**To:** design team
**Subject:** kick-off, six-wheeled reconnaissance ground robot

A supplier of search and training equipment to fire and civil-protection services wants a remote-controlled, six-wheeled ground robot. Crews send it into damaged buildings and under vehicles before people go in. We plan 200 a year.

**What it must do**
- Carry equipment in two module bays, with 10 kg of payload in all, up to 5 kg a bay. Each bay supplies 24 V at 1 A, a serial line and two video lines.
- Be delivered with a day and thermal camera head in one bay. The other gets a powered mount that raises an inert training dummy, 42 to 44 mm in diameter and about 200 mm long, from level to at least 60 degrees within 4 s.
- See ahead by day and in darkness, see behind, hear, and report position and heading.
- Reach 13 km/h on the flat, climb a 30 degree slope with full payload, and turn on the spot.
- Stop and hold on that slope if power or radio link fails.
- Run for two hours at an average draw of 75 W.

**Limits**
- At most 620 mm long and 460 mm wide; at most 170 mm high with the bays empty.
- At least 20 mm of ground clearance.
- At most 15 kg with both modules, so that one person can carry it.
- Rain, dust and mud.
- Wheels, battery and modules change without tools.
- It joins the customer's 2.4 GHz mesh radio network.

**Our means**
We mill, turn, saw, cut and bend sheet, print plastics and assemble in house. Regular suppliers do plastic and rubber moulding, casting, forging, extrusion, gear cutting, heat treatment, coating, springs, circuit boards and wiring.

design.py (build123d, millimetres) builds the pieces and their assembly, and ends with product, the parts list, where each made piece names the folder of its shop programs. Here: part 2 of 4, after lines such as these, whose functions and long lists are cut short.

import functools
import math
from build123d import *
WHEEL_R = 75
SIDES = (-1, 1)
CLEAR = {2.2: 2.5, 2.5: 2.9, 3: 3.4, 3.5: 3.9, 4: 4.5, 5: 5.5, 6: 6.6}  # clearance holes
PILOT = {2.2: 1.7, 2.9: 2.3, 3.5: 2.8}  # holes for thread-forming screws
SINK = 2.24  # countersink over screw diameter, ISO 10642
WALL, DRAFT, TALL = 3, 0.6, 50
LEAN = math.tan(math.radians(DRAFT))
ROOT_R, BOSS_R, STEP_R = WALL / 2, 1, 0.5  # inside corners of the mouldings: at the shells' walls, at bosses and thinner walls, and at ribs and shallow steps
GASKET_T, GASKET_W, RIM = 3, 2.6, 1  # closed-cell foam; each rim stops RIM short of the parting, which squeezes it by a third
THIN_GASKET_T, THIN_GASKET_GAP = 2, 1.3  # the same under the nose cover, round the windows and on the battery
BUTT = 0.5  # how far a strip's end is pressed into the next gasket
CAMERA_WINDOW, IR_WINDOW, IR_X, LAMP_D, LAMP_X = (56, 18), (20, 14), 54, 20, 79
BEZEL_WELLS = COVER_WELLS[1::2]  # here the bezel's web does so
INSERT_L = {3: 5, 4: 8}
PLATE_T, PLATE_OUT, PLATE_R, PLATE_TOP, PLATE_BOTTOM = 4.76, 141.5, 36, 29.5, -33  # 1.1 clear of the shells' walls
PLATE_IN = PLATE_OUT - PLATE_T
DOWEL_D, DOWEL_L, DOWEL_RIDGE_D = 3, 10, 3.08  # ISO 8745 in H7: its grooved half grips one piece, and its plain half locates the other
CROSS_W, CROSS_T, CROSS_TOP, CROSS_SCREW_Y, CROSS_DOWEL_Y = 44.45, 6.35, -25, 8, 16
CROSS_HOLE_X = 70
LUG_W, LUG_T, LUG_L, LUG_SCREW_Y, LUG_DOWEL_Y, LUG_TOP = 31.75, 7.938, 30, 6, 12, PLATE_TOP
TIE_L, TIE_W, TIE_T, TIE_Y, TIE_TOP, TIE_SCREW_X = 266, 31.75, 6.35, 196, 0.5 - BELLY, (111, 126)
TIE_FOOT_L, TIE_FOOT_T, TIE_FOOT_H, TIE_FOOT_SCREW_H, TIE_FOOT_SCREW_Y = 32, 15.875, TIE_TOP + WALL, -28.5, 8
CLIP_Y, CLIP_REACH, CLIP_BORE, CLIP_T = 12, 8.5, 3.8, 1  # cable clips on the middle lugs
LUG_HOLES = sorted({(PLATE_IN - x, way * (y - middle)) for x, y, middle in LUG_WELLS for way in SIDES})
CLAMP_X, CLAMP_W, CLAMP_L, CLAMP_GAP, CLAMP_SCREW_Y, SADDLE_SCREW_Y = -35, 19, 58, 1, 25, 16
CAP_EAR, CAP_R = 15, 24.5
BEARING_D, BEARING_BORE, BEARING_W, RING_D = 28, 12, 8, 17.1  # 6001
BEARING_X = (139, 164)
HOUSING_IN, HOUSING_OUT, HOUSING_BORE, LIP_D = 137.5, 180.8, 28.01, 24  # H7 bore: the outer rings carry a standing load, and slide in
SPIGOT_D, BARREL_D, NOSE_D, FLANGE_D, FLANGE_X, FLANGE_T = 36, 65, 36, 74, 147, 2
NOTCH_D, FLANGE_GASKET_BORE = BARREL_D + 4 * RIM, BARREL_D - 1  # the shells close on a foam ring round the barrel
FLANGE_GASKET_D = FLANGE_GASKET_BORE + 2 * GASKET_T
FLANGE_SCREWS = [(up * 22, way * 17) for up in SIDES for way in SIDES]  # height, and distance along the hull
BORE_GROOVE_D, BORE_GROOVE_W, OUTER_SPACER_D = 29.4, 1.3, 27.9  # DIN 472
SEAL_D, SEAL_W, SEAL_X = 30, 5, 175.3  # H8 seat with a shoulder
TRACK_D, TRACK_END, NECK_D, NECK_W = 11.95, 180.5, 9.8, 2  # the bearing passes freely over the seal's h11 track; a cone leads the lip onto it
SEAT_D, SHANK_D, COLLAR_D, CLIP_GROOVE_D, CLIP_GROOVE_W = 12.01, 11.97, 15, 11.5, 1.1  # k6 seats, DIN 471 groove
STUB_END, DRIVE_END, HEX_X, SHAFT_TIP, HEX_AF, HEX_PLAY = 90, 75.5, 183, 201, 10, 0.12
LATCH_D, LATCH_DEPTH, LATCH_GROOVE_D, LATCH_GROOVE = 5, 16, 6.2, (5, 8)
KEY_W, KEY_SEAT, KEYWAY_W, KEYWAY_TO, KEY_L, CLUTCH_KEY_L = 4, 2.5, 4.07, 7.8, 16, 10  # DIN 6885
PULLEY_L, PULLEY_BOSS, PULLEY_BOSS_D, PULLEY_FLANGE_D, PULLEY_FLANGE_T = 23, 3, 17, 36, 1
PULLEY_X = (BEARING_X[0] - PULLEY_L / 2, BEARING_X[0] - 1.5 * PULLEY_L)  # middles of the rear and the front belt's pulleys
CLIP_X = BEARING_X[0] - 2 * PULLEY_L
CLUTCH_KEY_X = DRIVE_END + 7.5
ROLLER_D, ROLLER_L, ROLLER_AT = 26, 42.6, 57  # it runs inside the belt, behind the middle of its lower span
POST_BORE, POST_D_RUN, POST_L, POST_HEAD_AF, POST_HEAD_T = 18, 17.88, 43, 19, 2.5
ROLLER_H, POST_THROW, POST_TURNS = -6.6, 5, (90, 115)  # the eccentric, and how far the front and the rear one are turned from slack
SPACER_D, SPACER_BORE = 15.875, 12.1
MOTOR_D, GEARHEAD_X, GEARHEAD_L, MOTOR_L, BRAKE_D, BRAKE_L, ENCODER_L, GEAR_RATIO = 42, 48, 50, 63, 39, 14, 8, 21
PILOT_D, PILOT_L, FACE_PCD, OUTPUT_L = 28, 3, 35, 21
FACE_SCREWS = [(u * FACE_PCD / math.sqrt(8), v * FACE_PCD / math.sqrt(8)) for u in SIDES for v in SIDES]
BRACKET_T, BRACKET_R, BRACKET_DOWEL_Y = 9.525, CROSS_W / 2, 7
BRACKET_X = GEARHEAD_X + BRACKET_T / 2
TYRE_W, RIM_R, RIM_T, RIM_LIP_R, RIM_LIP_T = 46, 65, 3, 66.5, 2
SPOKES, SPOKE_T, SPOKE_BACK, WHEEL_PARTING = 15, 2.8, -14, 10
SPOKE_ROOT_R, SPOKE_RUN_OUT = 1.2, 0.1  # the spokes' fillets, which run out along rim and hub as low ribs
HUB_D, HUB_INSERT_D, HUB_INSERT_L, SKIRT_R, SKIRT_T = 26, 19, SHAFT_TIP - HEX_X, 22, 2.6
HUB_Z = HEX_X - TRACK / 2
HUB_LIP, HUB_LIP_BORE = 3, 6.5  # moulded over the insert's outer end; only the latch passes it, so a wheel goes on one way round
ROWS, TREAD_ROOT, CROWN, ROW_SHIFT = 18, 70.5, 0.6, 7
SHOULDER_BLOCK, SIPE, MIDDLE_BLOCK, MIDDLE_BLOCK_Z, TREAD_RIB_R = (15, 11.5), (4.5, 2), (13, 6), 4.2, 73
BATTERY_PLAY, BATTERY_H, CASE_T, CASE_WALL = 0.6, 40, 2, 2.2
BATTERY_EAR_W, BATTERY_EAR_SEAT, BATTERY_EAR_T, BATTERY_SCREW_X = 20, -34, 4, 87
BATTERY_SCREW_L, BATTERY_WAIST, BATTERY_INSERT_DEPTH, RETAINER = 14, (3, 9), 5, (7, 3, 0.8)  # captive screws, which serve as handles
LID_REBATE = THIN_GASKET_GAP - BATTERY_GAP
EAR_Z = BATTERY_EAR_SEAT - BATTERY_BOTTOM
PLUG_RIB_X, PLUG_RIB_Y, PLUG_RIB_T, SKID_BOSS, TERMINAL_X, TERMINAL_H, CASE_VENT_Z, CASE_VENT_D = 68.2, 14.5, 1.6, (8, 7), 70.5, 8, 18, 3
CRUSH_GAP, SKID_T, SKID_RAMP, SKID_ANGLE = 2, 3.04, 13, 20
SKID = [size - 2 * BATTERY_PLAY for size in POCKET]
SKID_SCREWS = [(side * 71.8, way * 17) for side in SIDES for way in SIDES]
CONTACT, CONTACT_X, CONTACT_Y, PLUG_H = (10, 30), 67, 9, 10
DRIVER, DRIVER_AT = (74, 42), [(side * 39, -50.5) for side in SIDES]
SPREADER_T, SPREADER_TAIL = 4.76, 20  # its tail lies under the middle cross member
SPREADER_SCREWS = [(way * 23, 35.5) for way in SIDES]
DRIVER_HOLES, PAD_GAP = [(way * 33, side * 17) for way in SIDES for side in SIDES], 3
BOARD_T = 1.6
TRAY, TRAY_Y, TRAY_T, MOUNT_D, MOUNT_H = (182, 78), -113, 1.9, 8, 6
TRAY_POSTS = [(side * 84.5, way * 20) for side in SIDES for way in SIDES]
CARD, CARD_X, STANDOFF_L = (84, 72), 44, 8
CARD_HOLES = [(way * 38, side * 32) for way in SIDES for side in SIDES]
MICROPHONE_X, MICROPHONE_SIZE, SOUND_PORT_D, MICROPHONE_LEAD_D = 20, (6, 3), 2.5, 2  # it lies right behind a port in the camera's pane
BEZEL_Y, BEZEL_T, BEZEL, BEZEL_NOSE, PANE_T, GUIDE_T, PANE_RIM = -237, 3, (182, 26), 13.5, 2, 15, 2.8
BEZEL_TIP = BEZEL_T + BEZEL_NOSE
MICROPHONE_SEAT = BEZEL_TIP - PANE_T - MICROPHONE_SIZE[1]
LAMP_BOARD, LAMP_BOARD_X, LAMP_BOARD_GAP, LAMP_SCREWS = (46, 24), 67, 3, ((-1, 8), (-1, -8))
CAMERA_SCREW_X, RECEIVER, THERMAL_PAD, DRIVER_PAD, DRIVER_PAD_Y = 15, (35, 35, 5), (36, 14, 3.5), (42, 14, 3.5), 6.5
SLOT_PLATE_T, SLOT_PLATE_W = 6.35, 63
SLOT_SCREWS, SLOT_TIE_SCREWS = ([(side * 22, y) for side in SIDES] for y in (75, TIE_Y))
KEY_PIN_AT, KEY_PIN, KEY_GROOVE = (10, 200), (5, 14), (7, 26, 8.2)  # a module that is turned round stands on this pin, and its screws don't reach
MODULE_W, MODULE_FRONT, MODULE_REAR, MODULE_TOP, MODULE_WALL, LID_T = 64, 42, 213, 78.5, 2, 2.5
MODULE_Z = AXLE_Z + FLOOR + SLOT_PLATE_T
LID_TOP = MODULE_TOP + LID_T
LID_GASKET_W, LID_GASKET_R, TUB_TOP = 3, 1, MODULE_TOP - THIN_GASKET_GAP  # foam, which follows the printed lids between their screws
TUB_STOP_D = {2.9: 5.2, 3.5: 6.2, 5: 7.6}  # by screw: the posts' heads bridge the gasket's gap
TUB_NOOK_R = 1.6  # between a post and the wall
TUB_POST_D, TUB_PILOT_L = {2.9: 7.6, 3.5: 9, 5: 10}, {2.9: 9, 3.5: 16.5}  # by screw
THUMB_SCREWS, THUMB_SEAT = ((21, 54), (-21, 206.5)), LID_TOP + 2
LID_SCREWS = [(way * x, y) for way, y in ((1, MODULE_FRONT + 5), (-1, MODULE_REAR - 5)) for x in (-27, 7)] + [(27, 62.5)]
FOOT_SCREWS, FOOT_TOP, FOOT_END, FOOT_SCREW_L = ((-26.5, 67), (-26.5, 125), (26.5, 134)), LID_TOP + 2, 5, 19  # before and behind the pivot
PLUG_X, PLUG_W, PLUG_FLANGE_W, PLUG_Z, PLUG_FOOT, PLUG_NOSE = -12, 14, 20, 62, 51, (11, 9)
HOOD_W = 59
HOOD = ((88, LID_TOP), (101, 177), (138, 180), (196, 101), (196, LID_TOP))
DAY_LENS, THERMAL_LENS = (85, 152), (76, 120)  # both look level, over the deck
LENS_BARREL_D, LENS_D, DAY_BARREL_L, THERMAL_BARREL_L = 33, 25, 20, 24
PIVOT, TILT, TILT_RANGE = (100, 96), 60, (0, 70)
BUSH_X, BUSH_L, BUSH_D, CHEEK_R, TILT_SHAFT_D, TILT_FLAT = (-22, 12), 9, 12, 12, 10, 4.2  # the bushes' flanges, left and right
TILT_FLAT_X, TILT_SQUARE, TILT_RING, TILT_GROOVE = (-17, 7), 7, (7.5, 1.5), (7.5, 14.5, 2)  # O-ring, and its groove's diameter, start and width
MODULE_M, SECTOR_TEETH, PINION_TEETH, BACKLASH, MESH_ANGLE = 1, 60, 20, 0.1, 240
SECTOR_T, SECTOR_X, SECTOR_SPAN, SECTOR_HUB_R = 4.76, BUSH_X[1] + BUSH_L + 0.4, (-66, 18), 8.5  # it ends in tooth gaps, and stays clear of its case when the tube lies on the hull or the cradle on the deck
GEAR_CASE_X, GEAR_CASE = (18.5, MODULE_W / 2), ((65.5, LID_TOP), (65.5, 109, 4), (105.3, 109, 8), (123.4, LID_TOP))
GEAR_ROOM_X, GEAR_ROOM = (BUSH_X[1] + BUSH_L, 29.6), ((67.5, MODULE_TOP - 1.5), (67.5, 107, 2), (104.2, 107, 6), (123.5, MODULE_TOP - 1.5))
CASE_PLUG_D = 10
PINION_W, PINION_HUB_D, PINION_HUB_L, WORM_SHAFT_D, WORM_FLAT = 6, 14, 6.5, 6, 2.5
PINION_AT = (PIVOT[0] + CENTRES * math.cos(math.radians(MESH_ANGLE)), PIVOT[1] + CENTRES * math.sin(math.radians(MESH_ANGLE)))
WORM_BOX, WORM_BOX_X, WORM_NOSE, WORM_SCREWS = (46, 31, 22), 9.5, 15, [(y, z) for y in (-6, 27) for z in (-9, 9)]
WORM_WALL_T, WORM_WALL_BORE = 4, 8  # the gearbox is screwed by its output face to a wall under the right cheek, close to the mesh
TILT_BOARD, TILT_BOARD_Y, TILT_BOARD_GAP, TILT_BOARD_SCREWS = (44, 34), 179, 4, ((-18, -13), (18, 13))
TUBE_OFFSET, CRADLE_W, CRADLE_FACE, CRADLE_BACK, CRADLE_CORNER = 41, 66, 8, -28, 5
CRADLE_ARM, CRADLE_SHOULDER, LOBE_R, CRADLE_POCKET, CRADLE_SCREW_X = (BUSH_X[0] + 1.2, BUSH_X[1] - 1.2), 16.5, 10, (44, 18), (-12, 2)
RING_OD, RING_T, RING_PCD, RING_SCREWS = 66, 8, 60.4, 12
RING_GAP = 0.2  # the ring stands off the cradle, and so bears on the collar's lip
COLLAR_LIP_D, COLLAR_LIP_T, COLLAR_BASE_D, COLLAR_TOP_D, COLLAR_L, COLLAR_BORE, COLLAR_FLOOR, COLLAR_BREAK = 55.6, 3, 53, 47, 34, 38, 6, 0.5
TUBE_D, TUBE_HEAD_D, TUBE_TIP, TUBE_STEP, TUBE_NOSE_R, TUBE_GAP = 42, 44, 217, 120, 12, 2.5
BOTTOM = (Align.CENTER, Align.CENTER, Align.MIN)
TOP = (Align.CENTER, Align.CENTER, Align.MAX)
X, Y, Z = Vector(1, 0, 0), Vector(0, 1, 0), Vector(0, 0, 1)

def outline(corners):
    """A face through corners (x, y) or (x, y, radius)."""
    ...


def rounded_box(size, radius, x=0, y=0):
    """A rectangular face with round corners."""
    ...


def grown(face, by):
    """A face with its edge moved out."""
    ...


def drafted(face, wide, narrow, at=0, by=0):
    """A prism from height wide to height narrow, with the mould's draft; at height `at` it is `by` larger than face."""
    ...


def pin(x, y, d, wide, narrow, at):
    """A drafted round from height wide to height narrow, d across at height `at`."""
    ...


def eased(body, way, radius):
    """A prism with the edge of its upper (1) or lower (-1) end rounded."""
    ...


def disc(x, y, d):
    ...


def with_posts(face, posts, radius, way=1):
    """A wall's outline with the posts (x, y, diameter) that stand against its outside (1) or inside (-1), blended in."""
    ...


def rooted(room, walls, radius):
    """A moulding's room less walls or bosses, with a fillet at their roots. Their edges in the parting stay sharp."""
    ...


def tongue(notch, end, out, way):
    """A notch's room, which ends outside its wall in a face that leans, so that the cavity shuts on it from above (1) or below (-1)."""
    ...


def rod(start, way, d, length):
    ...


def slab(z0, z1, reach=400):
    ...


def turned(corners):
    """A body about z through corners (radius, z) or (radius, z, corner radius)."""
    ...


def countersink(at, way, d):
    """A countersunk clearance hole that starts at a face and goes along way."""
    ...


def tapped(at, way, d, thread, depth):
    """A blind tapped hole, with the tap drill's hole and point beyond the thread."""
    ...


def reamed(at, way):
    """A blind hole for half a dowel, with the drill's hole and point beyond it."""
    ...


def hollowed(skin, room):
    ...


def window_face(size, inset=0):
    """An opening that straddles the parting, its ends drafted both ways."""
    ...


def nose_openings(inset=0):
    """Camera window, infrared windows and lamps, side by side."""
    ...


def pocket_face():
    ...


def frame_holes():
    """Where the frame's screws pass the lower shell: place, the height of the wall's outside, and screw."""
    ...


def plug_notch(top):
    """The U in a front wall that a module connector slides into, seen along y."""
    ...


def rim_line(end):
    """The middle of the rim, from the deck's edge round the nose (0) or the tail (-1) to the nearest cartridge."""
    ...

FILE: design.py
def saddle_screws():
    """Two for the saddle, and two for the bracket."""
    return [(x, way * SADDLE_SCREW_Y) for x in (CLAMP_X, BRACKET_X) for way in SIDES]


def cross_threads():
    """For the belly's screws, and for those of the heat spreaders."""
    return [(side * CROSS_HOLE_X, 0) for side in SIDES] + [(u + x, v + y) for u, v in DRIVER_AT for x, y in SPREADER_SCREWS]


def make_cross_member():
    with BuildPart() as piece:
        Box(2 * PLATE_IN, CROSS_W, CROSS_T, align=BOTTOM)
        add([countersink((x, y, 0), Z, 4) for x, y in saddle_screws()], mode=Mode.SUBTRACT)
        with Locations(*cross_threads()):
            Hole(2)
        with Locations(*((BRACKET_X, way * BRACKET_DOWEL_Y) for way in SIDES)):
            Hole(DOWEL_D / 2)
        add([reamed((side * PLATE_IN, way * CROSS_DOWEL_Y, CROSS_T / 2), X * -side) for side in SIDES for way in SIDES], mode=Mode.SUBTRACT)
        add([tapped((side * PLATE_IN, way * CROSS_SCREW_Y, CROSS_T / 2), X * -side, 3, 9, 11) for side in SIDES for way in SIDES], mode=Mode.SUBTRACT)
    return piece.part


def make_shell_lug():
    """Reaches in from a side plate, over or under the belts, for a screw of a shell or a thermal pad."""
    with BuildPart() as piece:
        Box(LUG_L, LUG_W, LUG_T, align=(Align.MIN, Align.CENTER, Align.MIN))
        with Locations(*LUG_HOLES):
            Hole(2)
        add([tapped((0, way * LUG_SCREW_Y, LUG_T / 2), X, 3, 9, 11) for way in SIDES], mode=Mode.SUBTRACT)
        add(reamed((0, LUG_DOWEL_Y, LUG_T / 2), X), mode=Mode.SUBTRACT)
    return piece.part


def make_tie_foot():
    """Reaches in from a side plate under the rear axle. Its threads are blind, and keep water out."""
    h = TIE_FOOT_SCREW_H - TIE_FOOT_H
    with BuildPart() as piece:
        Box(TIE_FOOT_L, TIE_W, TIE_FOOT_T, align=(Align.MIN, Align.CENTER, Align.MIN))
        add([tapped((PLATE_IN - x, 0, 0), Z, 5, 9, 12) for x in TIE_SCREW_X], mode=Mode.SUBTRACT)
        add([tapped((0, way * TIE_FOOT_SCREW_Y, h), X, 4, 13, 16) for way in SIDES], mode=Mode.SUBTRACT)
        add(reamed((0, 0, h), X), mode=Mode.SUBTRACT)
    return piece.part


def tie_holes():
    return [(x, d) for x, y, _, d in frame_holes() if y == TIE_Y]


def make_rear_tie():
    with BuildPart() as piece:
        Box(TIE_L, TIE_W, TIE_T, align=BOTTOM)
        add([countersink((x, 0, 0), Z, d) for x, d in tie_holes()], mode=Mode.SUBTRACT)
    return piece.part


def bracket_face():
    return outline([(-BRACKET_R, CROSS_TOP), (BRACKET_R, CROSS_TOP), (BRACKET_R, BRACKET_R, 12), (-BRACKET_R, BRACKET_R, 12)])


def make_motor_bracket():
    """Takes the gearhead's pilot and torque; z runs out along the axle, and y up."""
    with BuildPart() as piece:
        extrude(bracket_face(), BRACKET_T)
        Hole(PILOT_D / 2)
        add([countersink((x, y, BRACKET_T), -Z, 4) for x, y in FACE_SCREWS], mode=Mode.SUBTRACT)
        add([tapped((way * SADDLE_SCREW_Y, CROSS_TOP, BRACKET_T / 2), Y, 4, 6.8, 8) for way in SIDES], mode=Mode.SUBTRACT)
        add([reamed((way * BRACKET_DOWEL_Y, CROSS_TOP, BRACKET_T / 2), Y) for way in SIDES], mode=Mode.SUBTRACT)
    return piece.part


def make_motor_saddle():
    """Steadies the motor's far end and draws off its heat; z runs along the motor and y up."""
    w = CLAMP_L / 2
    with BuildPart() as piece:
        with BuildSketch():
            add(outline([(-w, CROSS_TOP, 3), (w, CROSS_TOP, 3), (w, -CLAMP_GAP / 2), (-w, -CLAMP_GAP / 2)]))
            Circle(MOTOR_D / 2, mode=Mode.SUBTRACT)
        extrude(amount=CLAMP_W / 2, both=True)
        add([tapped((way * CLAMP_SCREW_Y, -CLAMP_GAP / 2, 0), -Y, 4, 12, 15) for way in SIDES], mode=Mode.SUBTRACT)
        add([tapped((way * SADDLE_SCREW_Y, CROSS_TOP, 0), Y, 4, 6.8, 8) for way in SIDES], mode=Mode.SUBTRACT)
    return piece.part


def make_motor_cap():
    with BuildPart() as piece:
        with BuildSketch() as sketch:
            Circle(CAP_R)
            Rectangle(CLAMP_L, 2 * CAP_EAR)
            Circle(MOTOR_D / 2, mode=Mode.SUBTRACT)
            split(bisect_by=Plane.XZ.offset(-CLAMP_GAP / 2), keep=Keep.BOTTOM)
            fillet([v for v in sketch.vertices() if v.Y > CAP_EAR / 2 and abs(v.X) < CAP_R], 3.5)
        extrude(amount=CLAMP_W / 2, both=True)
        add([rod((way * CLAMP_SCREW_Y, 0, 0), Y, CLEAR[4], CAP_R) for way in SIDES], mode=Mode.SUBTRACT)
    return piece.part


# ================================================================ Axle cartridges; z is the distance from the hull's middle


def housing_outside():
    flange_out = FLANGE_X + FLANGE_T
    spigot = SPIGOT_D / 2 - 0.02
    return [(spigot - 0.5, HOUSING_IN), (spigot, HOUSING_IN + 0.5), (spigot, PLATE_OUT), (BARREL_D / 2, PLATE_OUT), (BARREL_D / 2, FLANGE_X), (FLANGE_D / 2, FLANGE_X), (FLANGE_D / 2, flange_out - 0.5),
            (FLANGE_D / 2 - 0.5, flange_out), (NOSE_D / 2, flange_out, 2), (NOSE_D / 2, HOUSING_OUT - 0.5), (NOSE_D / 2 - 0.5, HOUSING_OUT)]


def housing_inside():
    seal, bore = SEAL_D / 2, HOUSING_BORE / 2
    return [(seal + 0.3, HOUSING_OUT), (seal, HOUSING_OUT - 0.5), (seal, SEAL_X), (bore + 0.3, SEAL_X), (bore, SEAL_X - 0.5), (bore, BEARING_X[0]), (LIP_D / 2, BEARING_X[0]), (LIP_D / 2, HOUSING_IN)]


def make_bearing_housing():
    with BuildPart() as piece:
        add(turned(housing_outside() + housing_inside()))
        with Locations((0, 0, BEARING_X[1] + BEARING_W)):
            Cylinder(BORE_GROOVE_D / 2, BORE_GROOVE_W, align=BOTTOM, mode=Mode.SUBTRACT)
        with Locations(*((x, y, FLANGE_X + FLANGE_T) for x, y in FLANGE_SCREWS)):
            Hole(CLEAR[4] / 2)
    return piece.part


def make_bearing_spacer():
    """Stands between the outer rings, so that lip and circlip shut both in."""
    return tube(OUTER_SPACER_D, LIP_D, BEARING_X[1] - BEARING_X[0] - BEARING_W)


def make_flange_gasket():
    """Stretched onto the barrel, in the plane of the hull's wall."""
    return tube(FLANGE_GASKET_D, FLANGE_GASKET_BORE, GASKET_T)


def shaft_outside(end):
    """From the inner end: pulley shank, inner bearing seat, collar, outer seat, the seal's track with its cone, and the blank of the hexagon."""
    shank, seat, collar, track, neck, seat_end = SHANK_D / 2, SEAT_D / 2, COLLAR_D / 2, TRACK_D / 2, NECK_D / 2, BEARING_X[1] + BEARING_W
    return [(shank - 0.5, end), (shank, end + 0.5), (shank, BEARING_X[0] - 2), (seat, BEARING_X[0] - 1), (seat, BEARING_X[0] + BEARING_W), (collar, BEARING_X[0] + BEARING_W), (collar, BEARING_X[1]),
            (seat, BEARING_X[1]), (seat, seat_end), (track, seat_end + 1), (track, TRACK_END), (neck, HEX_X), (neck, HEX_X + NECK_W), (track, HEX_X + NECK_W), (track, SHAFT_TIP - 2), (track - 1.5, SHAFT_TIP)]


def key_seats(end):
    return [(x, KEY_L) for x in PULLEY_X] + [(CLUTCH_KEY_X, CLUTCH_KEY_L)] * (end == DRIVE_END)


def shaft(end):
    bore, floor = LATCH_D / 2, SHAFT_TIP - LATCH_DEPTH
    with BuildPart() as piece:
        add(turned([(0, end), *shaft_outside(end), (bore, SHAFT_TIP), (bore, floor), (0, floor - 0.6 * bore)]))
        with BuildSketch(Plane.XY.offset(CLIP_X - CLIP_GROOVE_W)):
            Circle(COLLAR_D / 2)
            Circle(CLIP_GROOVE_D / 2, mode=Mode.SUBTRACT)
        extrude(amount=CLIP_GROOVE_W, mode=Mode.SUBTRACT)
        with Locations((0, 0, SHAFT_TIP - LATCH_GROOVE[0])):
            Cylinder(LATCH_GROOVE_D / 2, LATCH_GROOVE[1] - LATCH_GROOVE[0], align=TOP, mode=Mode.SUBTRACT)
        with BuildSketch(Plane.XY.offset(HEX_X + NECK_W)):
            Circle(COLLAR_D / 2)
            RegularPolygon((HEX_AF - HEX_PLAY) / 2, 6, major_radius=False, mode=Mode.SUBTRACT)
        extrude(amount=SHAFT_TIP - HEX_X, mode=Mode.SUBTRACT)
        with BuildSketch(Plane.YZ.offset(BEARING_BORE / 2 - KEY_SEAT)):
            for x, length in key_seats(end):
                with Locations((0, x)):
                    SlotOverall(length, KEY_W, rotation=90)
        extrude(amount=KEY_W, mode=Mode.SUBTRACT)
    return piece.part


def make_stub_shaft():
    return shaft(STUB_END)


def make_drive_shaft():
    return shaft(DRIVE_END)


def keyed_bore(length):
    """The 12 mm bore of a hub with its keyway toward +x, about z = 0."""
    return rod((0, 0, -length / 2), Z, BEARING_BORE, length) + Solid.make_box(KEYWAY_TO, KEYWAY_W, length, Plane((0, -KEYWAY_W / 2, -length / 2)))


def tube(outer, inner, length):
    with BuildPart() as piece:
        Cylinder(outer / 2, length, align=BOTTOM)
        Hole(inner / 2)
    return piece.part


def make_pulley_spacer():
    """Takes the place of the second pulley on the end axles."""
    return tube(SPACER_D, SPACER_BORE, PULLEY_L)


def make_tensioner_post():
    """Half a turn about its bolt lowers the roller 10 mm and takes up 1.6 mm of a front belt, or 1 mm of a rear one; z runs in from the side plate."""
    with BuildPart() as piece:
        Cylinder(POST_D_RUN / 2, POST_L, align=BOTTOM)
        with BuildSketch(Plane.XY.offset(POST_L)):
            RegularPolygon(POST_HEAD_AF / 2, 6, major_radius=False)
        extrude(amount=POST_HEAD_T)
        with Locations((POST_THROW, 0)):
            Hole(CLEAR[4] / 2)
    return piece.part


def make_tensioner_roller():
    return tube(ROLLER_D, POST_BORE, ROLLER_L)


# ================================================================ Wheels; z points outward


def rim_radius(z):
    return RIM_R - LEAN * (TYRE_W / 2 - RIM_LIP_T - z)


def make_hub_insert():
    """Knurled, and moulded into the wheel"""
    with BuildPart() as piece:
        Cylinder(HUB_INSERT_D / 2, HUB_INSERT_L, align=BOTTOM)
        with BuildSketch():
            RegularPolygon(HEX_AF / 2, 6, major_radius=False)
        extrude(amount=HUB_INSERT_L, mode=Mode.SUBTRACT)
    return piece.part


def spoke_gap(inner, end):
    """The room between two spokes, from radius inner to the rim; it widens from the parting to height end."""
    with BuildSketch(mode=Mode.PRIVATE) as gap:
        Circle(RIM_R - RIM_T)
        Circle(inner, mode=Mode.SUBTRACT)
        for flank in (Y, -Y.rotate(Axis.Z, 360 / SPOKES)):
            split(bisect_by=Plane((0, 0, 0), z_dir=flank).offset(SPOKE_T / 2))
        fillet(gap.vertices(), SPOKE_ROOT_R)
    with BuildPart(mode=Mode.PRIVATE) as room:
        parting = Plane((0, 0, WHEEL_PARTING), z_dir=Z * (end - WHEEL_PARTING))
        extrude(Pos(parting.origin) * gap.face(), end - WHEEL_PARTING, dir=Z)
        draft(room.faces() - room.faces().filter_by(Plane.XY), parting, -DRAFT)
    return room.solid()


@functools.cache
def make_wheel():
    half, lip, bore, parting = TYRE_W / 2, TYRE_W / 2 - RIM_LIP_T, RIM_R - RIM_T, WHEEL_PARTING
    back, shelf, insert_end = HUB_Z + 0.5, parting + 1, HUB_Z + HUB_INSERT_L
    front = insert_end + HUB_LIP
    rim, hub, skirt, hollow = bore - SPOKE_RUN_OUT, HUB_D / 2 + SPOKE_RUN_OUT, SKIRT_R + SPOKE_RUN_OUT, SKIRT_R - SKIRT_T
    gap = spoke_gap(SKIRT_R, -half - 1) + spoke_gap(SKIRT_R, front + 1) + eased((spoke_gap(HUB_D / 2, front + 1) - slab(0, shelf)).solid(), -1, BOSS_R)
    with BuildPart() as piece:
        with BuildSketch(Plane.XZ):
            with BuildLine():  # the spokes' dished outline
                Polyline((HUB_D / 2 - 1, front - 0.3), (HUB_D / 2 - 1, parting), (SKIRT_R - 1, parting), (SKIRT_R - 1, 2), (bore + 1, SPOKE_BACK), (bore + 1, half - 1))
                RadiusArc((bore + 1, half - 1), (HUB_D / 2 - 1, front - 0.3), -250)
            make_face()
            add(outline([(rim, parting), (rim + LEAN * (half + parting), -half), (rim_radius(-half), -half), (RIM_R, lip, STEP_R), (RIM_LIP_R, lip), (RIM_LIP_R - 0.1, half), (rim + LEAN * (half - parting), half)]))
            # The hub's skirt sheds dirt from the seal
            add(outline([(HUB_INSERT_D / 2, back), (hollow, back, SPOKE_ROOT_R), (hollow + 0.2, 0), (skirt - LEAN * parting, 0), (skirt, parting), (skirt - LEAN, shelf), (hub - LEAN, shelf),
                         (hub - LEAN * (front - parting), front, 1), (HUB_LIP_BORE / 2, front), (HUB_LIP_BORE / 2, insert_end), (HUB_INSERT_D / 2, insert_end)]))
        revolve(axis=Axis.Z)
        with PolarLocations(0, SPOKES):
            add(gap, mode=Mode.SUBTRACT)
    return piece.part


def tread_block(size, z, root=TREAD_ROOT - 2, taper=(3.6, 1)):
    """A block that stands along +x, its flanks sloped."""
    foot = Plane.YZ.offset(root) * Pos(0, z) * Face.make_rect(*size)
    top = Plane.YZ.offset(WHEEL_R + 1) * Pos(0, z) * Face.make_rect(size[0] - taper[0], size[1] - taper[1])
    return Solid.make_loft([foot.outer_wire(), top.outer_wire()], ruled=True)


@functools.cache
def make_tyre():
    half, lip, play = TYRE_W / 2, TYRE_W / 2 - RIM_LIP_T, 0.05
    shoulder_z = half - SHOULDER_BLOCK[1] / 2 - 0.2
    with BuildPart() as row:
        add([tread_block(SHOULDER_BLOCK, side * shoulder_z).rotate(Axis.Z, ROW_SHIFT) for side in SIDES])
        add([tread_block(MIDDLE_BLOCK, side * MIDDLE_BLOCK_Z) for side in SIDES])
        flat = MIDDLE_BLOCK_Z + MIDDLE_BLOCK[1] / 2 + 1
        crown = [(WHEEL_R - CROWN, half), (WHEEL_R - CROWN, flat), (WHEEL_R, flat)]
        add(turned([(0, half), *crown, *((r, -z) for r, z in crown[::-1]), (0, -half)]).rotate(Axis.Z, 180), mode=Mode.INTERSECT)
        add([tread_block(SIPE, side * shoulder_z, TREAD_RIB_R - 1, (-1.4, -0.4)).rotate(Axis.Z, ROW_SHIFT) for side in SIDES], mode=Mode.SUBTRACT)
    ribs = [(radius, side * MIDDLE_BLOCK_Z + z) for side in SIDES for radius, z in ((TREAD_ROOT, -1.1), (TREAD_RIB_R, -0.7), (TREAD_RIB_R, 0.7), (TREAD_ROOT, 1.1))]
    with BuildPart() as piece:
        add(turned([(rim_radius(-half) + play, -half), (TREAD_ROOT, -half), *ribs, (TREAD_ROOT, half), (RIM_LIP_R + 0.1, half), (RIM_LIP_R + 0.1, lip), (RIM_R + play, lip, STEP_R)]).rotate(Axis.Z, -8))
        with PolarLocations(0, ROWS):
            add(row.part)
    return piece.part


# ================================================================ Battery, tray, bezel and boards


def battery_face():
    return grown(pocket_face(), -BATTERY_PLAY)


def battery_case_form():
    """The case's outside and the room inside it; it is widest at the top of its two ears. z = 0 is under its floor: below that, its walls hold the skid plate off the cells. Two ribs back the plug."""
    rim, end, (boss_d, boss_top) = BATTERY_H - CASE_T, SKID[0] / 2, SKID_BOSS
    ear_face = rounded_box((2 * BATTERY_SCREW_X + BATTERY_EAR_W, BATTERY_EAR_W), BATTERY_EAR_W / 2 - 0.5)
    root, tip, under = end - 0.1, BATTERY_SCREW_X + BATTERY_EAR_W, EAR_Z - BATTERY_EAR_T
    ear_section = [(root, EAR_Z + 2), (root, EAR_Z, BOSS_R), (tip, EAR_Z), (tip, under), (root, under, BOSS_R), (root, under - 2), (end - 1, under - 2), (end - 1, EAR_Z + 2)]
    ear = Solid.extrude(Plane.XZ.offset(BATTERY_EAR_W) * outline(ear_section), Y * 2 * BATTERY_EAR_W) & drafted(ear_face, rim, 0, EAR_Z)
    crush_room = with_posts(grown(battery_face(), -CASE_WALL), [(x, y, boss_d) for x, y in SKID_SCREWS], CASE_WALL / 2, -1)
    with BuildPart() as skin:
        add([drafted(battery_face(), EAR_Z, z, EAR_Z) for z in (-CRUSH_GAP, rim)])
        with PolarLocations(0, 2):
            add(ear)
        add(eased(drafted(crush_room, -CRUSH_GAP - 1, 0), 1, BOSS_R), mode=Mode.SUBTRACT)
        add([rod((x, y, -CRUSH_GAP), Z, 4, INSERT_L[3] + 1.5) for x, y in SKID_SCREWS], mode=Mode.SUBTRACT)
        add([rod((side * BATTERY_SCREW_X, 0, EAR_Z), -Z, 5.2, BATTERY_EAR_T) for side in SIDES], mode=Mode.SUBTRACT)
    with BuildPart() as room:
        add(eased(drafted(battery_face(), BATTERY_H, boss_top, EAR_Z, -CASE_WALL), -1, BOSS_R))
        add(eased(drafted(crush_room, BATTERY_H, CASE_T, EAR_Z), -1, BOSS_R))
        add([drafted(rounded_box((end - PLUG_RIB_X, PLUG_RIB_T), 0.5, (end + PLUG_RIB_X) / 2, way * PLUG_RIB_Y), 0, rim - PLUG_H, rim - PLUG_H) for way in SIDES], mode=Mode.SUBTRACT)
        add([rod((side * BATTERY_SCREW_X, 0, EAR_Z - RETAINER[2] - 0.2), Z, RETAINER[0] + 2, BATTERY_EAR_T) for side in SIDES])
    return skin.part, room.part


def make_battery_case():
    with BuildPart() as piece:
        add(hollowed(*battery_case_form()))
        add(rod((SKID[0] / 2, 0, CASE_VENT_Z), -X, CASE_VENT_D, CASE_WALL + 1), mode=Mode.SUBTRACT)
    return piece.part

def make_skid_plate():
    """Under the battery. Its two ramps reach up to the belly, and hand a stone's blow on to the hull; z = 0 is its underside."""
    half = SKID[1] / 2
    with BuildPart() as piece:
        with BuildSketch(Plane.YZ):
            with BuildLine():
                bend = JernArc((half, SKID_T / 2), (1, 0), 1.5 * SKID_T, SKID_ANGLE)
                PolarLine(bend @ 1, SKID_RAMP, SKID_ANGLE)
                Line((0, SKID_T / 2), (half, SKID_T / 2))
            trace(line_width=SKID_T)
            mirror(about=Plane.YZ)
        extrude(amount=SKID[0] / 2, both=True)
        add([countersink((x, y, 0), Z, 3) for x, y in SKID_SCREWS], mode=Mode.SUBTRACT)
    return piece.part


def make_battery_lid():
    with BuildPart() as piece:
        extrude(grown(battery_face(), -0.3), CASE_T - LID_REBATE)
        extrude(grown(battery_face(), -0.4 - GASKET_W), CASE_T)
        extrude(rounded_box((CONTACT[0] + 0.4, CONTACT[1] + 0.4), 1, CONTACT_X), CASE_T, mode=Mode.SUBTRACT)
    return piece.part


def make_battery_gasket():
    """Stuck round the lid; against the pocket's ceiling it keeps water from the contacts."""
    with BuildPart() as piece:
        with BuildSketch():
            add(grown(battery_face(), -0.3))
            add(grown(battery_face(), -0.3 - GASKET_W), mode=Mode.SUBTRACT)
        extrude(amount=THIN_GASKET_T)
    return piece.part


def spreader_face():
    return rounded_box((DRIVER[0], DRIVER[1] + SPREADER_TAIL), 3, 0, SPREADER_TAIL / 2)


def make_heat_spreader():
    """Carries a motor driver, and leads its heat into the frame, which gives it off through the six cartridges."""
    with BuildPart() as piece:
        extrude(spreader_face(), SPREADER_T)
        with Locations(*DRIVER_HOLES):
            Hole(1.5)
        add([countersink((x, y, 0), Z, 4) for x, y in SPREADER_SCREWS], mode=Mode.SUBTRACT)
    return piece.part


def card_screws():
    return [(side * CARD_X + x, y) for side in SIDES for x, y in CARD_HOLES]


def make_board_tray():
    with BuildPart() as piece:
        with BuildSketch():
            add(rounded_box(TRAY, 4))
            add([rounded_box((52, 44), 8, side * CARD_X) for side in SIDES], mode=Mode.SUBTRACT)
            with Locations(*TRAY_POSTS):
                Circle(CLEAR[3] / 2, mode=Mode.SUBTRACT)
            with Locations(*card_screws()):
                Circle(2.1, mode=Mode.SUBTRACT)
        extrude(amount=TRAY_T)
    return piece.part


def board(size, holes, d=3.2):
    with BuildPart() as piece:
        extrude(rounded_box(size, 2), BOARD_T)
        with Locations(*holes):
            Hole(d / 2)
    return piece.part


def make_power_board():
    return board(CARD, CARD_HOLES)


def make_main_board():
    return board(CARD, CARD_HOLES)


def make_motor_driver():
    return board(DRIVER, DRIVER_HOLES)


def make_lamp_board():
    return board(LAMP_BOARD, LAMP_SCREWS, 2.4)


def make_tilt_board():
    return board(TILT_BOARD, TILT_BOARD_SCREWS, 2.4)


def lamp_screws():
    return [(side * (LAMP_BOARD_X + x), y) for side in SIDES for x, y in LAMP_SCREWS]


def make_camera_bezel():
    """Fills the five openings of the nose; two screws of the nose cover clamp its web. z points forward."""
    pockets, ledges = nose_openings(PANE_RIM - 0.25), nose_openings(PANE_RIM + 0.7)
    with BuildPart() as piece:
        extrude(rounded_box(BEZEL, 4), BEZEL_T)
        Box(BEZEL[0], 2 * RIM, BEZEL_TIP - GASKET_T, align=BOTTOM)
        add([rod((x, -2, BEZEL_Y - y), Y, CLEAR[4], 4) for x, y in BEZEL_WELLS], mode=Mode.SUBTRACT)
        extrude(nose_openings(THIN_GASKET_GAP), BEZEL_TIP)
        extrude(Pos(0, 0, BEZEL_TIP - PANE_T) * pockets[0], PANE_T, mode=Mode.SUBTRACT)
        extrude([Pos(0, 0, BEZEL_TIP - GUIDE_T) * face for face in pockets[1:]], GUIDE_T, mode=Mode.SUBTRACT)
        extrude([Pos(0, 0, 8) * ledges[0], *ledges[1:]], BEZEL_TIP, mode=Mode.SUBTRACT)
        Hole(6.2)
        add(rod((MICROPHONE_X, 0, 0), Z, MICROPHONE_SIZE[0] + 3, BEZEL_TIP - PANE_T))
        add([rod((MICROPHONE_X, 0, 0), Z, MICROPHONE_LEAD_D, BEZEL_TIP), rod((MICROPHONE_X, 0, MICROPHONE_SEAT), Z, MICROPHONE_SIZE[0] + 0.3, BEZEL_TIP)], mode=Mode.SUBTRACT)
        with Locations(*lamp_screws()):
            Cylinder(2.5, LAMP_BOARD_GAP, align=TOP)
        add([rod((x, y, -LAMP_BOARD_GAP), Z, PILOT[2.2], LAMP_BOARD_GAP + BEZEL_T) for x, y in lamp_screws()], mode=Mode.SUBTRACT)
        add([rod((side * CAMERA_SCREW_X, 0, 0), Z, PILOT[2.2], 6) for side in SIDES], mode=Mode.SUBTRACT)
    return piece.part


def make_bezel_gasket():
    """Five rings on the bezel's tips, and between them the nose's share of the rim gasket."""
    with BuildPart() as piece:
        with BuildSketch():
            Rectangle(2 * (rim_line(0)[0][0] + BUTT), GASKET_T)
            add(nose_openings(THIN_GASKET_GAP - THIN_GASKET_T))
            add(nose_openings(THIN_GASKET_GAP), mode=Mode.SUBTRACT)
        extrude(amount=GASKET_T, dir=Z)
    return piece.part


def pane(face, thickness):
    with BuildPart() as piece:
        extrude(face, thickness)
    return piece.part


def make_camera_pane():
    return pane(window_face(CAMERA_WINDOW, PANE_RIM).make_holes([Pos(MICROPHONE_X, 0) * Wire.make_circle(SOUND_PORT_D / 2)]), PANE_T)


def make_infrared_pane():
    """Thick, like the lamp pane, to guide the light from the board out to the nose."""
    return pane(window_face(IR_WINDOW, PANE_RIM), GUIDE_T)


def make_lamp_pane():
    return pane(Face(Wire.make_circle(LAMP_D / 2 - PANE_RIM)), GUIDE_T)


# ================================================================ Modules; x runs from the slot's middle, y and z are the robot's


def module_face(width=MODULE_W):
    return rounded_box((width, MODULE_REAR - MODULE_FRONT), 4, 0, (MODULE_FRONT + MODULE_REAR) / 2)


def make_slot_plate():
    """Lies on the slot's floor and takes a module's thumb screws"""
    with BuildPart() as piece:
        with BuildSketch():
            add(module_face(SLOT_PLATE_W))
            add(rounded_box((44, 86), 10, 0, (MODULE_FRONT + MODULE_REAR) / 2), mode=Mode.SUBTRACT)
            with Locations(*SLOT_SCREWS, *SLOT_TIE_SCREWS):
                Circle(2, mode=Mode.SUBTRACT)
            with Locations(KEY_PIN_AT):
                Circle(KEY_PIN[0] / 2, mode=Mode.SUBTRACT)
            with Locations(*THUMB_SCREWS):
                Circle(2.5, mode=Mode.SUBTRACT)
        extrude(amount=SLOT_PLATE_T)
    return piece.part


def tub_posts():
    """Place and screw."""
    return [(x, y, d) for d, places in ((2.9, LID_SCREWS), (3.5, FOOT_SCREWS), (5, THUMB_SCREWS)) for x, y in places]


def module_base_form():
    """The outside of the sealed tub that both modules share, and the room inside it. Its posts are cored from below, up to a floor under their screws"""
    (width, length, depth), over = KEY_GROOVE, MODULE_TOP + 0.2
    groove = rounded_box((width, length), 3, KEY_PIN_AT[0], KEY_PIN_AT[1] + (width - length) / 2)
    blind = [(x, y, d, TUB_TOP - TUB_PILOT_L[d]) for x, y, d in tub_posts() if d in TUB_PILOT_L]
    heads = [pin(x, y, TUB_STOP_D[d], TUB_TOP - 1, MODULE_TOP, MODULE_TOP) for x, y, d in tub_posts()]
    with BuildPart() as skin:
        add([eased(drafted(module_face(), TUB_TOP, MODULE_Z, TUB_TOP), -1, MODULE_WALL), *heads])
        add([pin(x, y, TUB_POST_D[d] - 2 * MODULE_WALL, MODULE_Z, floor - MODULE_WALL, MODULE_Z) for x, y, d, floor in blind], mode=Mode.SUBTRACT)
        add([pin(x, y, CLEAR[5], MODULE_Z, over, TUB_TOP) for x, y in THUMB_SCREWS], mode=Mode.SUBTRACT)
        add(eased(drafted(groove, MODULE_Z - 1, MODULE_Z + depth, MODULE_Z + depth), 1, BOSS_R), mode=Mode.SUBTRACT)
    inside = with_posts(grown(module_face(), -MODULE_WALL), [(x, y, TUB_POST_D[d]) for x, y, d in tub_posts()], TUB_NOOK_R, -1)
    hump = eased(drafted(groove, MODULE_Z, MODULE_Z + depth + MODULE_WALL, MODULE_Z + depth, MODULE_WALL), 1, BOSS_R + MODULE_WALL)
    notch = Solid.extrude(Pos(PLUG_X, MODULE_FRONT + MODULE_WALL + 1, 0) * (Plane.XZ * plug_notch(over)), Y * -3 * MODULE_WALL)
    with BuildPart() as room:
        add(rooted(eased(drafted(inside, over, MODULE_Z + MODULE_WALL, TUB_TOP), -1, BOSS_R), hump, BOSS_R))
        add(tongue(notch, (PLUG_X, MODULE_FRONT, PLUG_FOOT), -Y, -1))
        add([pin(x, y, PILOT[d], over, floor, (TUB_TOP + floor) / 2) for x, y, d, floor in blind])
        add(slab(TUB_TOP, TUB_TOP + TALL) - heads)
    return skin.part, room.part


def make_module_base():
    return hollowed(*module_base_form())


def make_module_gasket():
    """Lies on the tub's rim and its plug, and round the heads of its posts"""
    holes = [(x, y, TUB_STOP_D[d] + 0.2) for x, y, d in tub_posts()]
    with BuildPart() as piece:
        with BuildSketch():
            add(module_face())
            add(with_posts(grown(module_face(), -LID_GASKET_W), [(x, y, d + 2 * GASKET_W) for x, y, d in holes], LID_GASKET_R, -1), mode=Mode.SUBTRACT)
            add([disc(*hole) for hole in holes], mode=Mode.SUBTRACT)
        extrude(amount=THIN_GASKET_T)
    return piece.part


def module_lid(feet):
    with BuildPart() as piece:
        extrude(Pos(0, 0, MODULE_TOP) * module_face(), LID_T)
        add([rod((x, y, LID_TOP), Z, 9.5, THUMB_SEAT - LID_TOP) for x, y in THUMB_SCREWS])
        add([rod((x, y, MODULE_TOP), Z, d, THUMB_SEAT - MODULE_TOP) for d, places in ((CLEAR[3], LID_SCREWS), (CLEAR[3.5], feet), (CLEAR[5], THUMB_SCREWS)) for x, y in places], mode=Mode.SUBTRACT)
    return piece.part


def lens_planes():
    """The mouths of the day and the thermal camera's barrels, z looking out."""
    return [Plane((0, *at), X, -Y) for at in (DAY_LENS, THERMAL_LENS)]


def hood_body(wall):
    """The camera head: a wedge with a flat top."""
    (a, b, c, d, e), w = HOOD, HOOD_W / 2 - wall
    side = grown(outline([(a[0] - 2, a[1] - 15), (*b, 3.5), (*c, 8), (*d, 8), (e[0], e[1] - 15)]), -wall)
    with BuildPart() as body:
        extrude(Plane.YZ * side, w, both=True)
        if not wall:
            fillet([edge for edge in body.edges() if abs((edge @ 0.5).X) > w - 0.1 and (edge @ 0.5).Z > a[1] - 10], 2.5)
        split(bisect_by=Plane.XY.offset(MODULE_TOP - wall))
    return body.part


def make_camera_hood():
    with BuildPart() as piece:
        add(module_lid(FOOT_SCREWS[:1]))
        add(hood_body(0))
        add(hood_body(2.4), mode=Mode.SUBTRACT)
        for plane, length in zip(lens_planes(), (DAY_BARREL_L, THERMAL_BARREL_L)):
            add(plane * turned([(0, -length), (LENS_BARREL_D / 2, -length), (LENS_BARREL_D / 2, 0, 1.2), (0, 0)]))
            add(plane * rod((0, 0, 0), -Z, LENS_D + 0.4, length + 8), mode=Mode.SUBTRACT)
        split(bisect_by=Plane.XY.offset(MODULE_TOP))
    return piece.part


def make_tilt_deck():
    """The tilt module's lid: above it the pivot's left cheek and the gear case, which is the right one, and below it the gearmotor's wall."""
    (y, z), (motor_y, motor_z) = PIVOT, PINION_AT
    wall_end = motor_y + WORM_BOX[0] - WORM_NOSE
    front, rear, case_rear = FOOT_SCREWS[0][1] - FOOT_END, FOOT_SCREWS[1][1] + FOOT_END, FOOT_SCREWS[2][1] + FOOT_END
    with BuildPart() as piece:
        add(module_lid(FOOT_SCREWS))
        for x in (BUSH_X[0] - BUSH_L, BUSH_X[1]):
            with BuildSketch(Plane.YZ.offset(x)):
                add(outline([(front + 2 * FOOT_END, LID_TOP), (y + CHEEK_R + 6, LID_TOP), (y + CHEEK_R - 1, z + 3), (y - CHEEK_R + 4, z + 7.5), (front + 2 * FOOT_END, FOOT_TOP)]))
                with Locations(PIVOT):
                    Circle(CHEEK_R)
            extrude(amount=BUSH_L)
        for x, start, end in ((FOOT_SCREWS[0][0], front, rear), (FOOT_SCREWS[2][0], y, case_rear)):
            with Locations((x, (start + end) / 2, LID_TOP)):
                Box(BUSH_L, end - start, FOOT_TOP - LID_TOP, align=BOTTOM)
        extrude(Plane.YZ.offset(GEAR_CASE_X[0]) * outline(GEAR_CASE), GEAR_CASE_X[1] - GEAR_CASE_X[0], dir=X)
        extrude(Plane.YZ.offset(GEAR_ROOM_X[0]) * outline(GEAR_ROOM), GEAR_ROOM_X[1] - GEAR_ROOM_X[0], dir=X, mode=Mode.SUBTRACT)
        add([rod((GEAR_ROOM_X[0], y, z), -X, BUSH_D, MODULE_W), rod((GEAR_ROOM_X[1], y, z), X, CASE_PLUG_D, MODULE_WALL + 1)], mode=Mode.SUBTRACT)
        add([rod((u, v, MODULE_TOP), Z, CLEAR[3.5], FOOT_TOP - MODULE_TOP) for u, v in FOOT_SCREWS], mode=Mode.SUBTRACT)
        with BuildSketch(Plane.YZ.offset(WORM_BOX_X)):
            add(outline([(motor_y - WORM_NOSE, MODULE_TOP), (motor_y - WORM_NOSE, motor_z - 14, 4), (wall_end, motor_z - 14, 4), (wall_end, motor_z + 7), (wall_end + 10, MODULE_TOP)]))
            with Locations(*((motor_y + u, motor_z + v) for u, v in WORM_SCREWS)):
                Circle(CLEAR[3] / 2, mode=Mode.SUBTRACT)
            with Locations(PINION_AT):
                Circle(WORM_WALL_BORE / 2, mode=Mode.SUBTRACT)
        extrude(amount=WORM_WALL_T, dir=X)
        for u, v in TILT_BOARD_SCREWS:
            add(rod((-u, TILT_BOARD_Y + v, MODULE_TOP), -Z, 5.5, TILT_BOARD_GAP))
            add(rod((-u, TILT_BOARD_Y + v, MODULE_TOP - TILT_BOARD_GAP), Z, PILOT[2.2], 5.5), mode=Mode.SUBTRACT)
    return piece.part


def ring_screws():
    return [(RING_PCD / 2 * math.cos(a), RING_PCD / 2 * math.sin(a)) for a in (math.tau * (k + 0.5) / RING_SCREWS for k in range(RING_SCREWS))]


def cradle_face():
    """The cradle seen along the pivot: y out to the tube, z along it."""
    near, far = TUBE_OFFSET - CRADLE_W / 2, TUBE_OFFSET + CRADLE_W / 2
    with BuildSketch(mode=Mode.PRIVATE) as sketch:
        Circle(LOBE_R)
        Rectangle(2 * LOBE_R + 2, 2 * CRADLE_FACE, mode=Mode.INTERSECT)
        add(outline([(0, CRADLE_FACE), (0, -CRADLE_FACE), (near, -CRADLE_FACE, 10), (TUBE_OFFSET + 4, CRADLE_BACK), (far, CRADLE_BACK), (far, CRADLE_FACE)]))
    return sketch.face()


def make_cradle():
    """x is the pivot, and z runs along the tube, which stands TUBE_OFFSET out along y."""
    with BuildPart() as piece:
        extrude(Plane.YZ * cradle_face(), CRADLE_W / 2, both=True)
        fillet(piece.edges().filter_by(Axis.Z).group_by(Axis.Y)[-1], CRADLE_CORNER)
        for x, side in zip(CRADLE_ARM, (Align.MAX, Align.MIN)):
            with Locations((x, CRADLE_SHOULDER, 0)):
                Box(CRADLE_W, CRADLE_W, CRADLE_W, align=(side, Align.MAX, Align.CENTER), mode=Mode.SUBTRACT)
        add([rod((-CRADLE_W / 2, 0, 0), X, TILT_SHAFT_D, CRADLE_W), *(rod((x, 0, 0), Z, 4, CRADLE_FACE) for x in CRADLE_SCREW_X)], mode=Mode.SUBTRACT)
        with Locations((0, TUBE_OFFSET, CRADLE_FACE)):
            Cylinder(CRADLE_POCKET[0] / 2, CRADLE_POCKET[1], align=TOP, mode=Mode.SUBTRACT)
        add([tapped((x, TUBE_OFFSET + y, CRADLE_FACE), -Z, 2.5, 5.5, 7.5) for x, y in ring_screws()], mode=Mode.SUBTRACT)
    return piece.part


def tooth_gap(teeth):
    """One gap of an involute wheel with a 20 degree pressure angle, about +x."""
    pitch, angle = MODULE_M * teeth / 2, math.radians(20)
    base, root, tip = pitch * math.cos(angle), pitch - 1.25 * MODULE_M, pitch + 1.2 * MODULE_M
    involute = lambda a: math.tan(a) - a
    half = lambda r: math.pi / 2 / teeth + BACKLASH / 2 / pitch + involute(math.acos(min(base / r, 1))) - involute(angle)
    start = max(base, root + 0.1)
    flanks = [[Vector(r * math.cos(half(r)), way * r * math.sin(half(r))) for r in (start + (tip - start) * k / 5 for k in range(6))] for way in SIDES]
    feet = [flank[0] * (root / start) for flank in flanks]
    lines = [(flanks[0][0], feet[0]), feet, (feet[1], flanks[1][0]), (flanks[0][-1], flanks[1][-1])]
    return Face(Wire([Edge.make_spline(flank) for flank in flanks] + [Edge.make_line(*line) for line in lines]))


def sector_face():
    """The sector's blank; +x points at the pinion when the tube stands at TILT."""
    tip = MODULE_M * (SECTOR_TEETH + 2) / 2
    ends = [X.rotate(Axis.Z, a) for a in SECTOR_SPAN]
    with BuildSketch(mode=Mode.PRIVATE) as sketch:
        with BuildLine():
            shoulders = [end.rotate(Axis.Z, way * 70) * SECTOR_HUB_R for end, way in zip(ends, SIDES)]
            ThreePointArc(ends[0] * tip, X * tip, ends[1] * tip)
            ThreePointArc(shoulders[0], X * -SECTOR_HUB_R, shoulders[1])
            for end, shoulder in zip(ends, shoulders):
                Polyline(shoulder, end * (tip - 4), end * tip)
        make_face()
    return sketch.face()


def make_sector():
    with BuildPart() as piece:
        with BuildSketch():
            add(sector_face())
            add([tooth_gap(SECTOR_TEETH).rotate(Axis.Z, a) for a in range(-180, 180, 360 // SECTOR_TEETH) if SECTOR_SPAN[0] <= a <= SECTOR_SPAN[1]], mode=Mode.SUBTRACT)
            Rectangle(TILT_SQUARE, TILT_SQUARE, mode=Mode.SUBTRACT)
        extrude(amount=SECTOR_T, dir=Z)
    return piece.part


def make_pinion():
    with BuildPart() as piece:
        with BuildSketch():
            Circle(MODULE_M * (PINION_TEETH + 2) / 2)
            add([tooth_gap(PINION_TEETH).rotate(Axis.Z, (k + 0.5) * 360 / PINION_TEETH) for k in range(PINION_TEETH)], mode=Mode.SUBTRACT)
        extrude(amount=PINION_W)
        Cylinder(PINION_HUB_D / 2, PINION_W + PINION_HUB_L, align=BOTTOM)
        Hole(WORM_SHAFT_D / 2)
        add(rod((0, 0, PINION_W + PINION_HUB_L / 2), X, 3, PINION_HUB_D), mode=Mode.SUBTRACT)
    return piece.part


def tilt_shaft_outside():
    """From the head to the tip, which stops short of the sector's far face."""
    r, head, tip = TILT_SHAFT_D / 2 - 0.02, BUSH_X[0] - BUSH_L - 0.1, SECTOR_X + SECTOR_T - 0.2
    return [(6.3, head - 1.5), (6.3, head), (r, head), (r, tip - 0.4), (r - 0.4, tip)]


def tilt_square():
    """The shaft's end, clocked to the sector."""
    return Face.make_rect(TILT_SQUARE - 0.03, TILT_SQUARE - 0.03).rotate(Axis.Z, MESH_ANGLE - 180 + TILT)


def make_tilt_shaft():
    corners, (groove_d, groove_at, groove_w) = tilt_shaft_outside(), TILT_GROOVE
    tip = corners[-1][1]
    with BuildPart() as piece:
        add(turned([(0, corners[0][1]), *corners, (0, tip)]))
        add(Pos(0, 0, groove_at) * tube(BUSH_D, groove_d, groove_w), mode=Mode.SUBTRACT)
        with Locations((TILT_FLAT, 0, TILT_FLAT_X[0])):
            Box(TILT_SHAFT_D, TILT_SHAFT_D, TILT_FLAT_X[1] - TILT_FLAT_X[0], align=(Align.MIN, Align.CENTER, Align.MIN), mode=Mode.SUBTRACT)
        with BuildSketch(Plane.XY.offset(SECTOR_X)):
            Circle(BUSH_D / 2)
            add(tilt_square(), mode=Mode.SUBTRACT)
        extrude(amount=SECTOR_T, mode=Mode.SUBTRACT)
        add(tapped((0, 0, tip), -Z, 4, 6.5, 8.5), mode=Mode.SUBTRACT)
    return piece.part


def collar_outside():
    return [(COLLAR_LIP_D / 2, 0), (COLLAR_LIP_D / 2, COLLAR_LIP_T), (COLLAR_BASE_D / 2, COLLAR_LIP_T), (COLLAR_BASE_D / 2, 20), (COLLAR_TOP_D / 2, COLLAR_L - COLLAR_BREAK), (COLLAR_TOP_D / 2 - COLLAR_BREAK, COLLAR_L)]


def collar_inside():
    return [(COLLAR_BORE / 2 + COLLAR_BREAK, COLLAR_L), (COLLAR_BORE / 2, COLLAR_L - COLLAR_BREAK), (COLLAR_BORE / 2, COLLAR_FLOOR), (CLEAR[6] / 2, COLLAR_FLOOR), (CLEAR[6] / 2, 0)]


def make_collar():
    with BuildPart() as piece:
        add(turned(collar_outside() + collar_inside()))
    return piece.part


def ring_outside():
    return [(RING_OD / 2, 0), (RING_OD / 2, RING_T - 0.5), (RING_OD / 2 - 0.5, RING_T)]


def ring_inside():
    step = COLLAR_LIP_T - RING_GAP
    return [(COLLAR_BASE_D / 2 + 0.1, RING_T), (COLLAR_BASE_D / 2 + 0.1, step), (COLLAR_LIP_D / 2 + 0.1, step), (COLLAR_LIP_D / 2 + 0.1, 0)]


def make_clamp_ring():
    with BuildPart() as piece:
        add(turned(ring_outside() + ring_inside()))
        with Locations(*ring_screws()):
            Hole(CLEAR[2.5] / 2)
    return piece.part


def dummy_outside():
    """From the collar's floor to the tip."""
    start = CRADLE_FACE + COLLAR_FLOOR
    spigot, shoulder, tip = COLLAR_BORE / 2 - 0.05, COLLAR_L - COLLAR_FLOOR + TUBE_GAP, TUBE_TIP - start
    return [(spigot - 0.8, 0), (spigot, 0.8), (spigot, shoulder), (TUBE_D / 2, shoulder), (TUBE_D / 2, TUBE_STEP - start - 10), (TUBE_HEAD_D / 2, TUBE_STEP - start), (TUBE_HEAD_D / 2, tip, TUBE_NOSE_R)]


def make_dummy_tube():
    corners = dummy_outside()
    with BuildPart() as piece:
        add(turned([(0, 0), *corners, (0, corners[-1][1])]))
        add(tapped((0, 0, 0), Z, 6, 17, 21), mode=Mode.SUBTRACT)
    return piece.part


# ================================================================ Bought parts


def screw(d, length, head, key=0):
    """A screw with the given head corners, its shank toward -z."""
    top = head[-1][1]
    with BuildPart() as piece:
        add(turned([(0, -length), (0.38 * d, -length), (d / 2, 0.12 * d - length), *head, (0, top)]))
        if key:
            with BuildSketch(Plane.XY.offset(top)):
                RegularPolygon(key / 2, 6, major_radius=False)
            extrude(amount=-0.45 * d, mode=Mode.SUBTRACT)
    return piece.part


def make_cap_screw(d, length):
    r, key = {2.5: (2.25, 2), 3: (2.75, 2.5), 4: (3.5, 3), 6: (5, 5)}[d]
    return screw(d, length, [(d / 2, 0), (r, 0), (r, 0.9 * d), (0.9 * r, d)], key)


def make_button_screw(d, length):
    return screw(d, length, [(d / 2, 0), (0.95 * d, 0), (0.95 * d, 0.08 * d), (0.75 * d, 0.34 * d), (0.4 * d, 0.55 * d)], {3: 2, 4: 2.5}[d])


def make_sunk_screw(d, length):
    return screw(d, length, [(d / 2, (1 - SINK) * d / 2), (SINK * d / 2, 0)], {3: 2, 4: 2.5, 5: 3}[d])


def make_hex_bolt(d, length, across):
    with BuildPart() as piece:
        add(screw(d, length, [(d / 2, 0)]))
        with BuildSketch():
            RegularPolygon(across / 2, 6, major_radius=False)
        extrude(amount=0.7 * d)
    return piece.part


def make_set_screw(d, length):
    return screw(d, length, [(d / 2, 0)], d / 2)


def make_tapping_screw(d, length):
    with BuildPart() as piece:
        add(turned([(0, -length), (0.1 * d, -length), (d / 2, 0.8 * d - length), (d / 2, 0), (0.95 * d, 0), (0.95 * d, 0.45 * d), (0.62 * d, 0.83 * d), (0, 0.83 * d)]))
        with Locations((0, 0, 0.83 * d)):
            for angle in (0, 90):
                Box(d, 0.22 * d, 0.4 * d, rotation=(0, 0, angle), align=TOP, mode=Mode.SUBTRACT)
    return piece.part


def make_bail_screw(d, length, reach, waist=None):
    """A flat thumb screw, its D-ring folded down toward +x. A captive one has a waist: its diameter and length."""
    r = 7
    shank = [(d / 2, -waist[1]), (waist[0] / 2, -waist[1]), (waist[0] / 2, 0)] if waist else [(d / 2, 0)]
    with BuildPart() as piece:
        add(screw(d, length, [*shank, (r, 0), (r, 1), (4.5, 1), (4.5, 3.5)]))
        with BuildSketch(Plane.XY.offset(1)):
            SlotOverall(2 * reach, 2 * r - 0.4)
            SlotOverall(2 * reach - 3.6, 2 * r - 4, mode=Mode.SUBTRACT)
            split(bisect_by=Plane.YZ)
            Rectangle(2, 2 * r - 1)
        extrude(amount=2)
    return piece.part


def make_key_pin():
    d, length = KEY_PIN
    with BuildPart() as piece:
        add(turned([(0, 0), (d / 2 - 0.15, 0), (d / 2, 0.5), (d / 2, length - 0.5), (d / 2 - 0.15, length), (0, length)]))
    return piece.part


def make_dowel():
    r, ridge = DOWEL_D / 2, DOWEL_RIDGE_D / 2
    with BuildPart() as piece:
        add(turned([(0, 0), (r - 0.15, 0), (ridge, 0.3), (ridge, DOWEL_L / 2 - 1.5), (r, DOWEL_L / 2 - 0.5), (r, DOWEL_L - 0.5), (r - 0.15, DOWEL_L), (0, DOWEL_L)]))
    return piece.part


def make_case_plug():
    """z = 0 is the wall's outside."""
    r, wall = CASE_PLUG_D / 2 + 0.45, GEAR_CASE_X[1] - GEAR_ROOM_X[1]
    with BuildPart() as piece:
        add(turned([(0, -wall), (r - 0.8, -wall), (r, 0.8 - wall), (r, 0), (r + 1.2, 0), (r + 1.2, 1, 0.6), (0, 1)]))
    return piece.part


def make_cable_clip():
    """A P-clip: the origin is under its screw, and its loop lies toward +x."""
    r = CLIP_BORE / 2 + CLIP_T
    with BuildPart() as piece:
        with BuildSketch(Plane.XZ):
            add(outline([(-4.5, 0), (CLIP_REACH, 0), (CLIP_REACH, 2 * CLIP_T), (-4.5, 2 * CLIP_T)]))
            with Locations((CLIP_REACH, r)):
                Circle(r)
                Circle(CLIP_BORE / 2, mode=Mode.SUBTRACT)
        extrude(amount=4, both=True)
        Hole(CLEAR[4] / 2)
    return piece.part


def make_insert(d):
    with BuildPart() as piece:
        Cylinder((d + 1) / 2, INSERT_L[d], align=TOP)
        Hole(d / 2)
    return piece.part


def make_panel_nut():
    with BuildPart() as piece:
        with BuildSketch():
            RegularPolygon(6.5, 6, major_radius=False)
        extrude(amount=4)
        Hole(4)
    return piece.part


def make_circlip(outer, inner, thickness, gap):
    with BuildPart() as piece:
        add(tube(outer, inner, thickness))
        Box(outer, gap, thickness, align=(Align.MAX, Align.CENTER, Align.MIN), mode=Mode.SUBTRACT)
    return piece.part
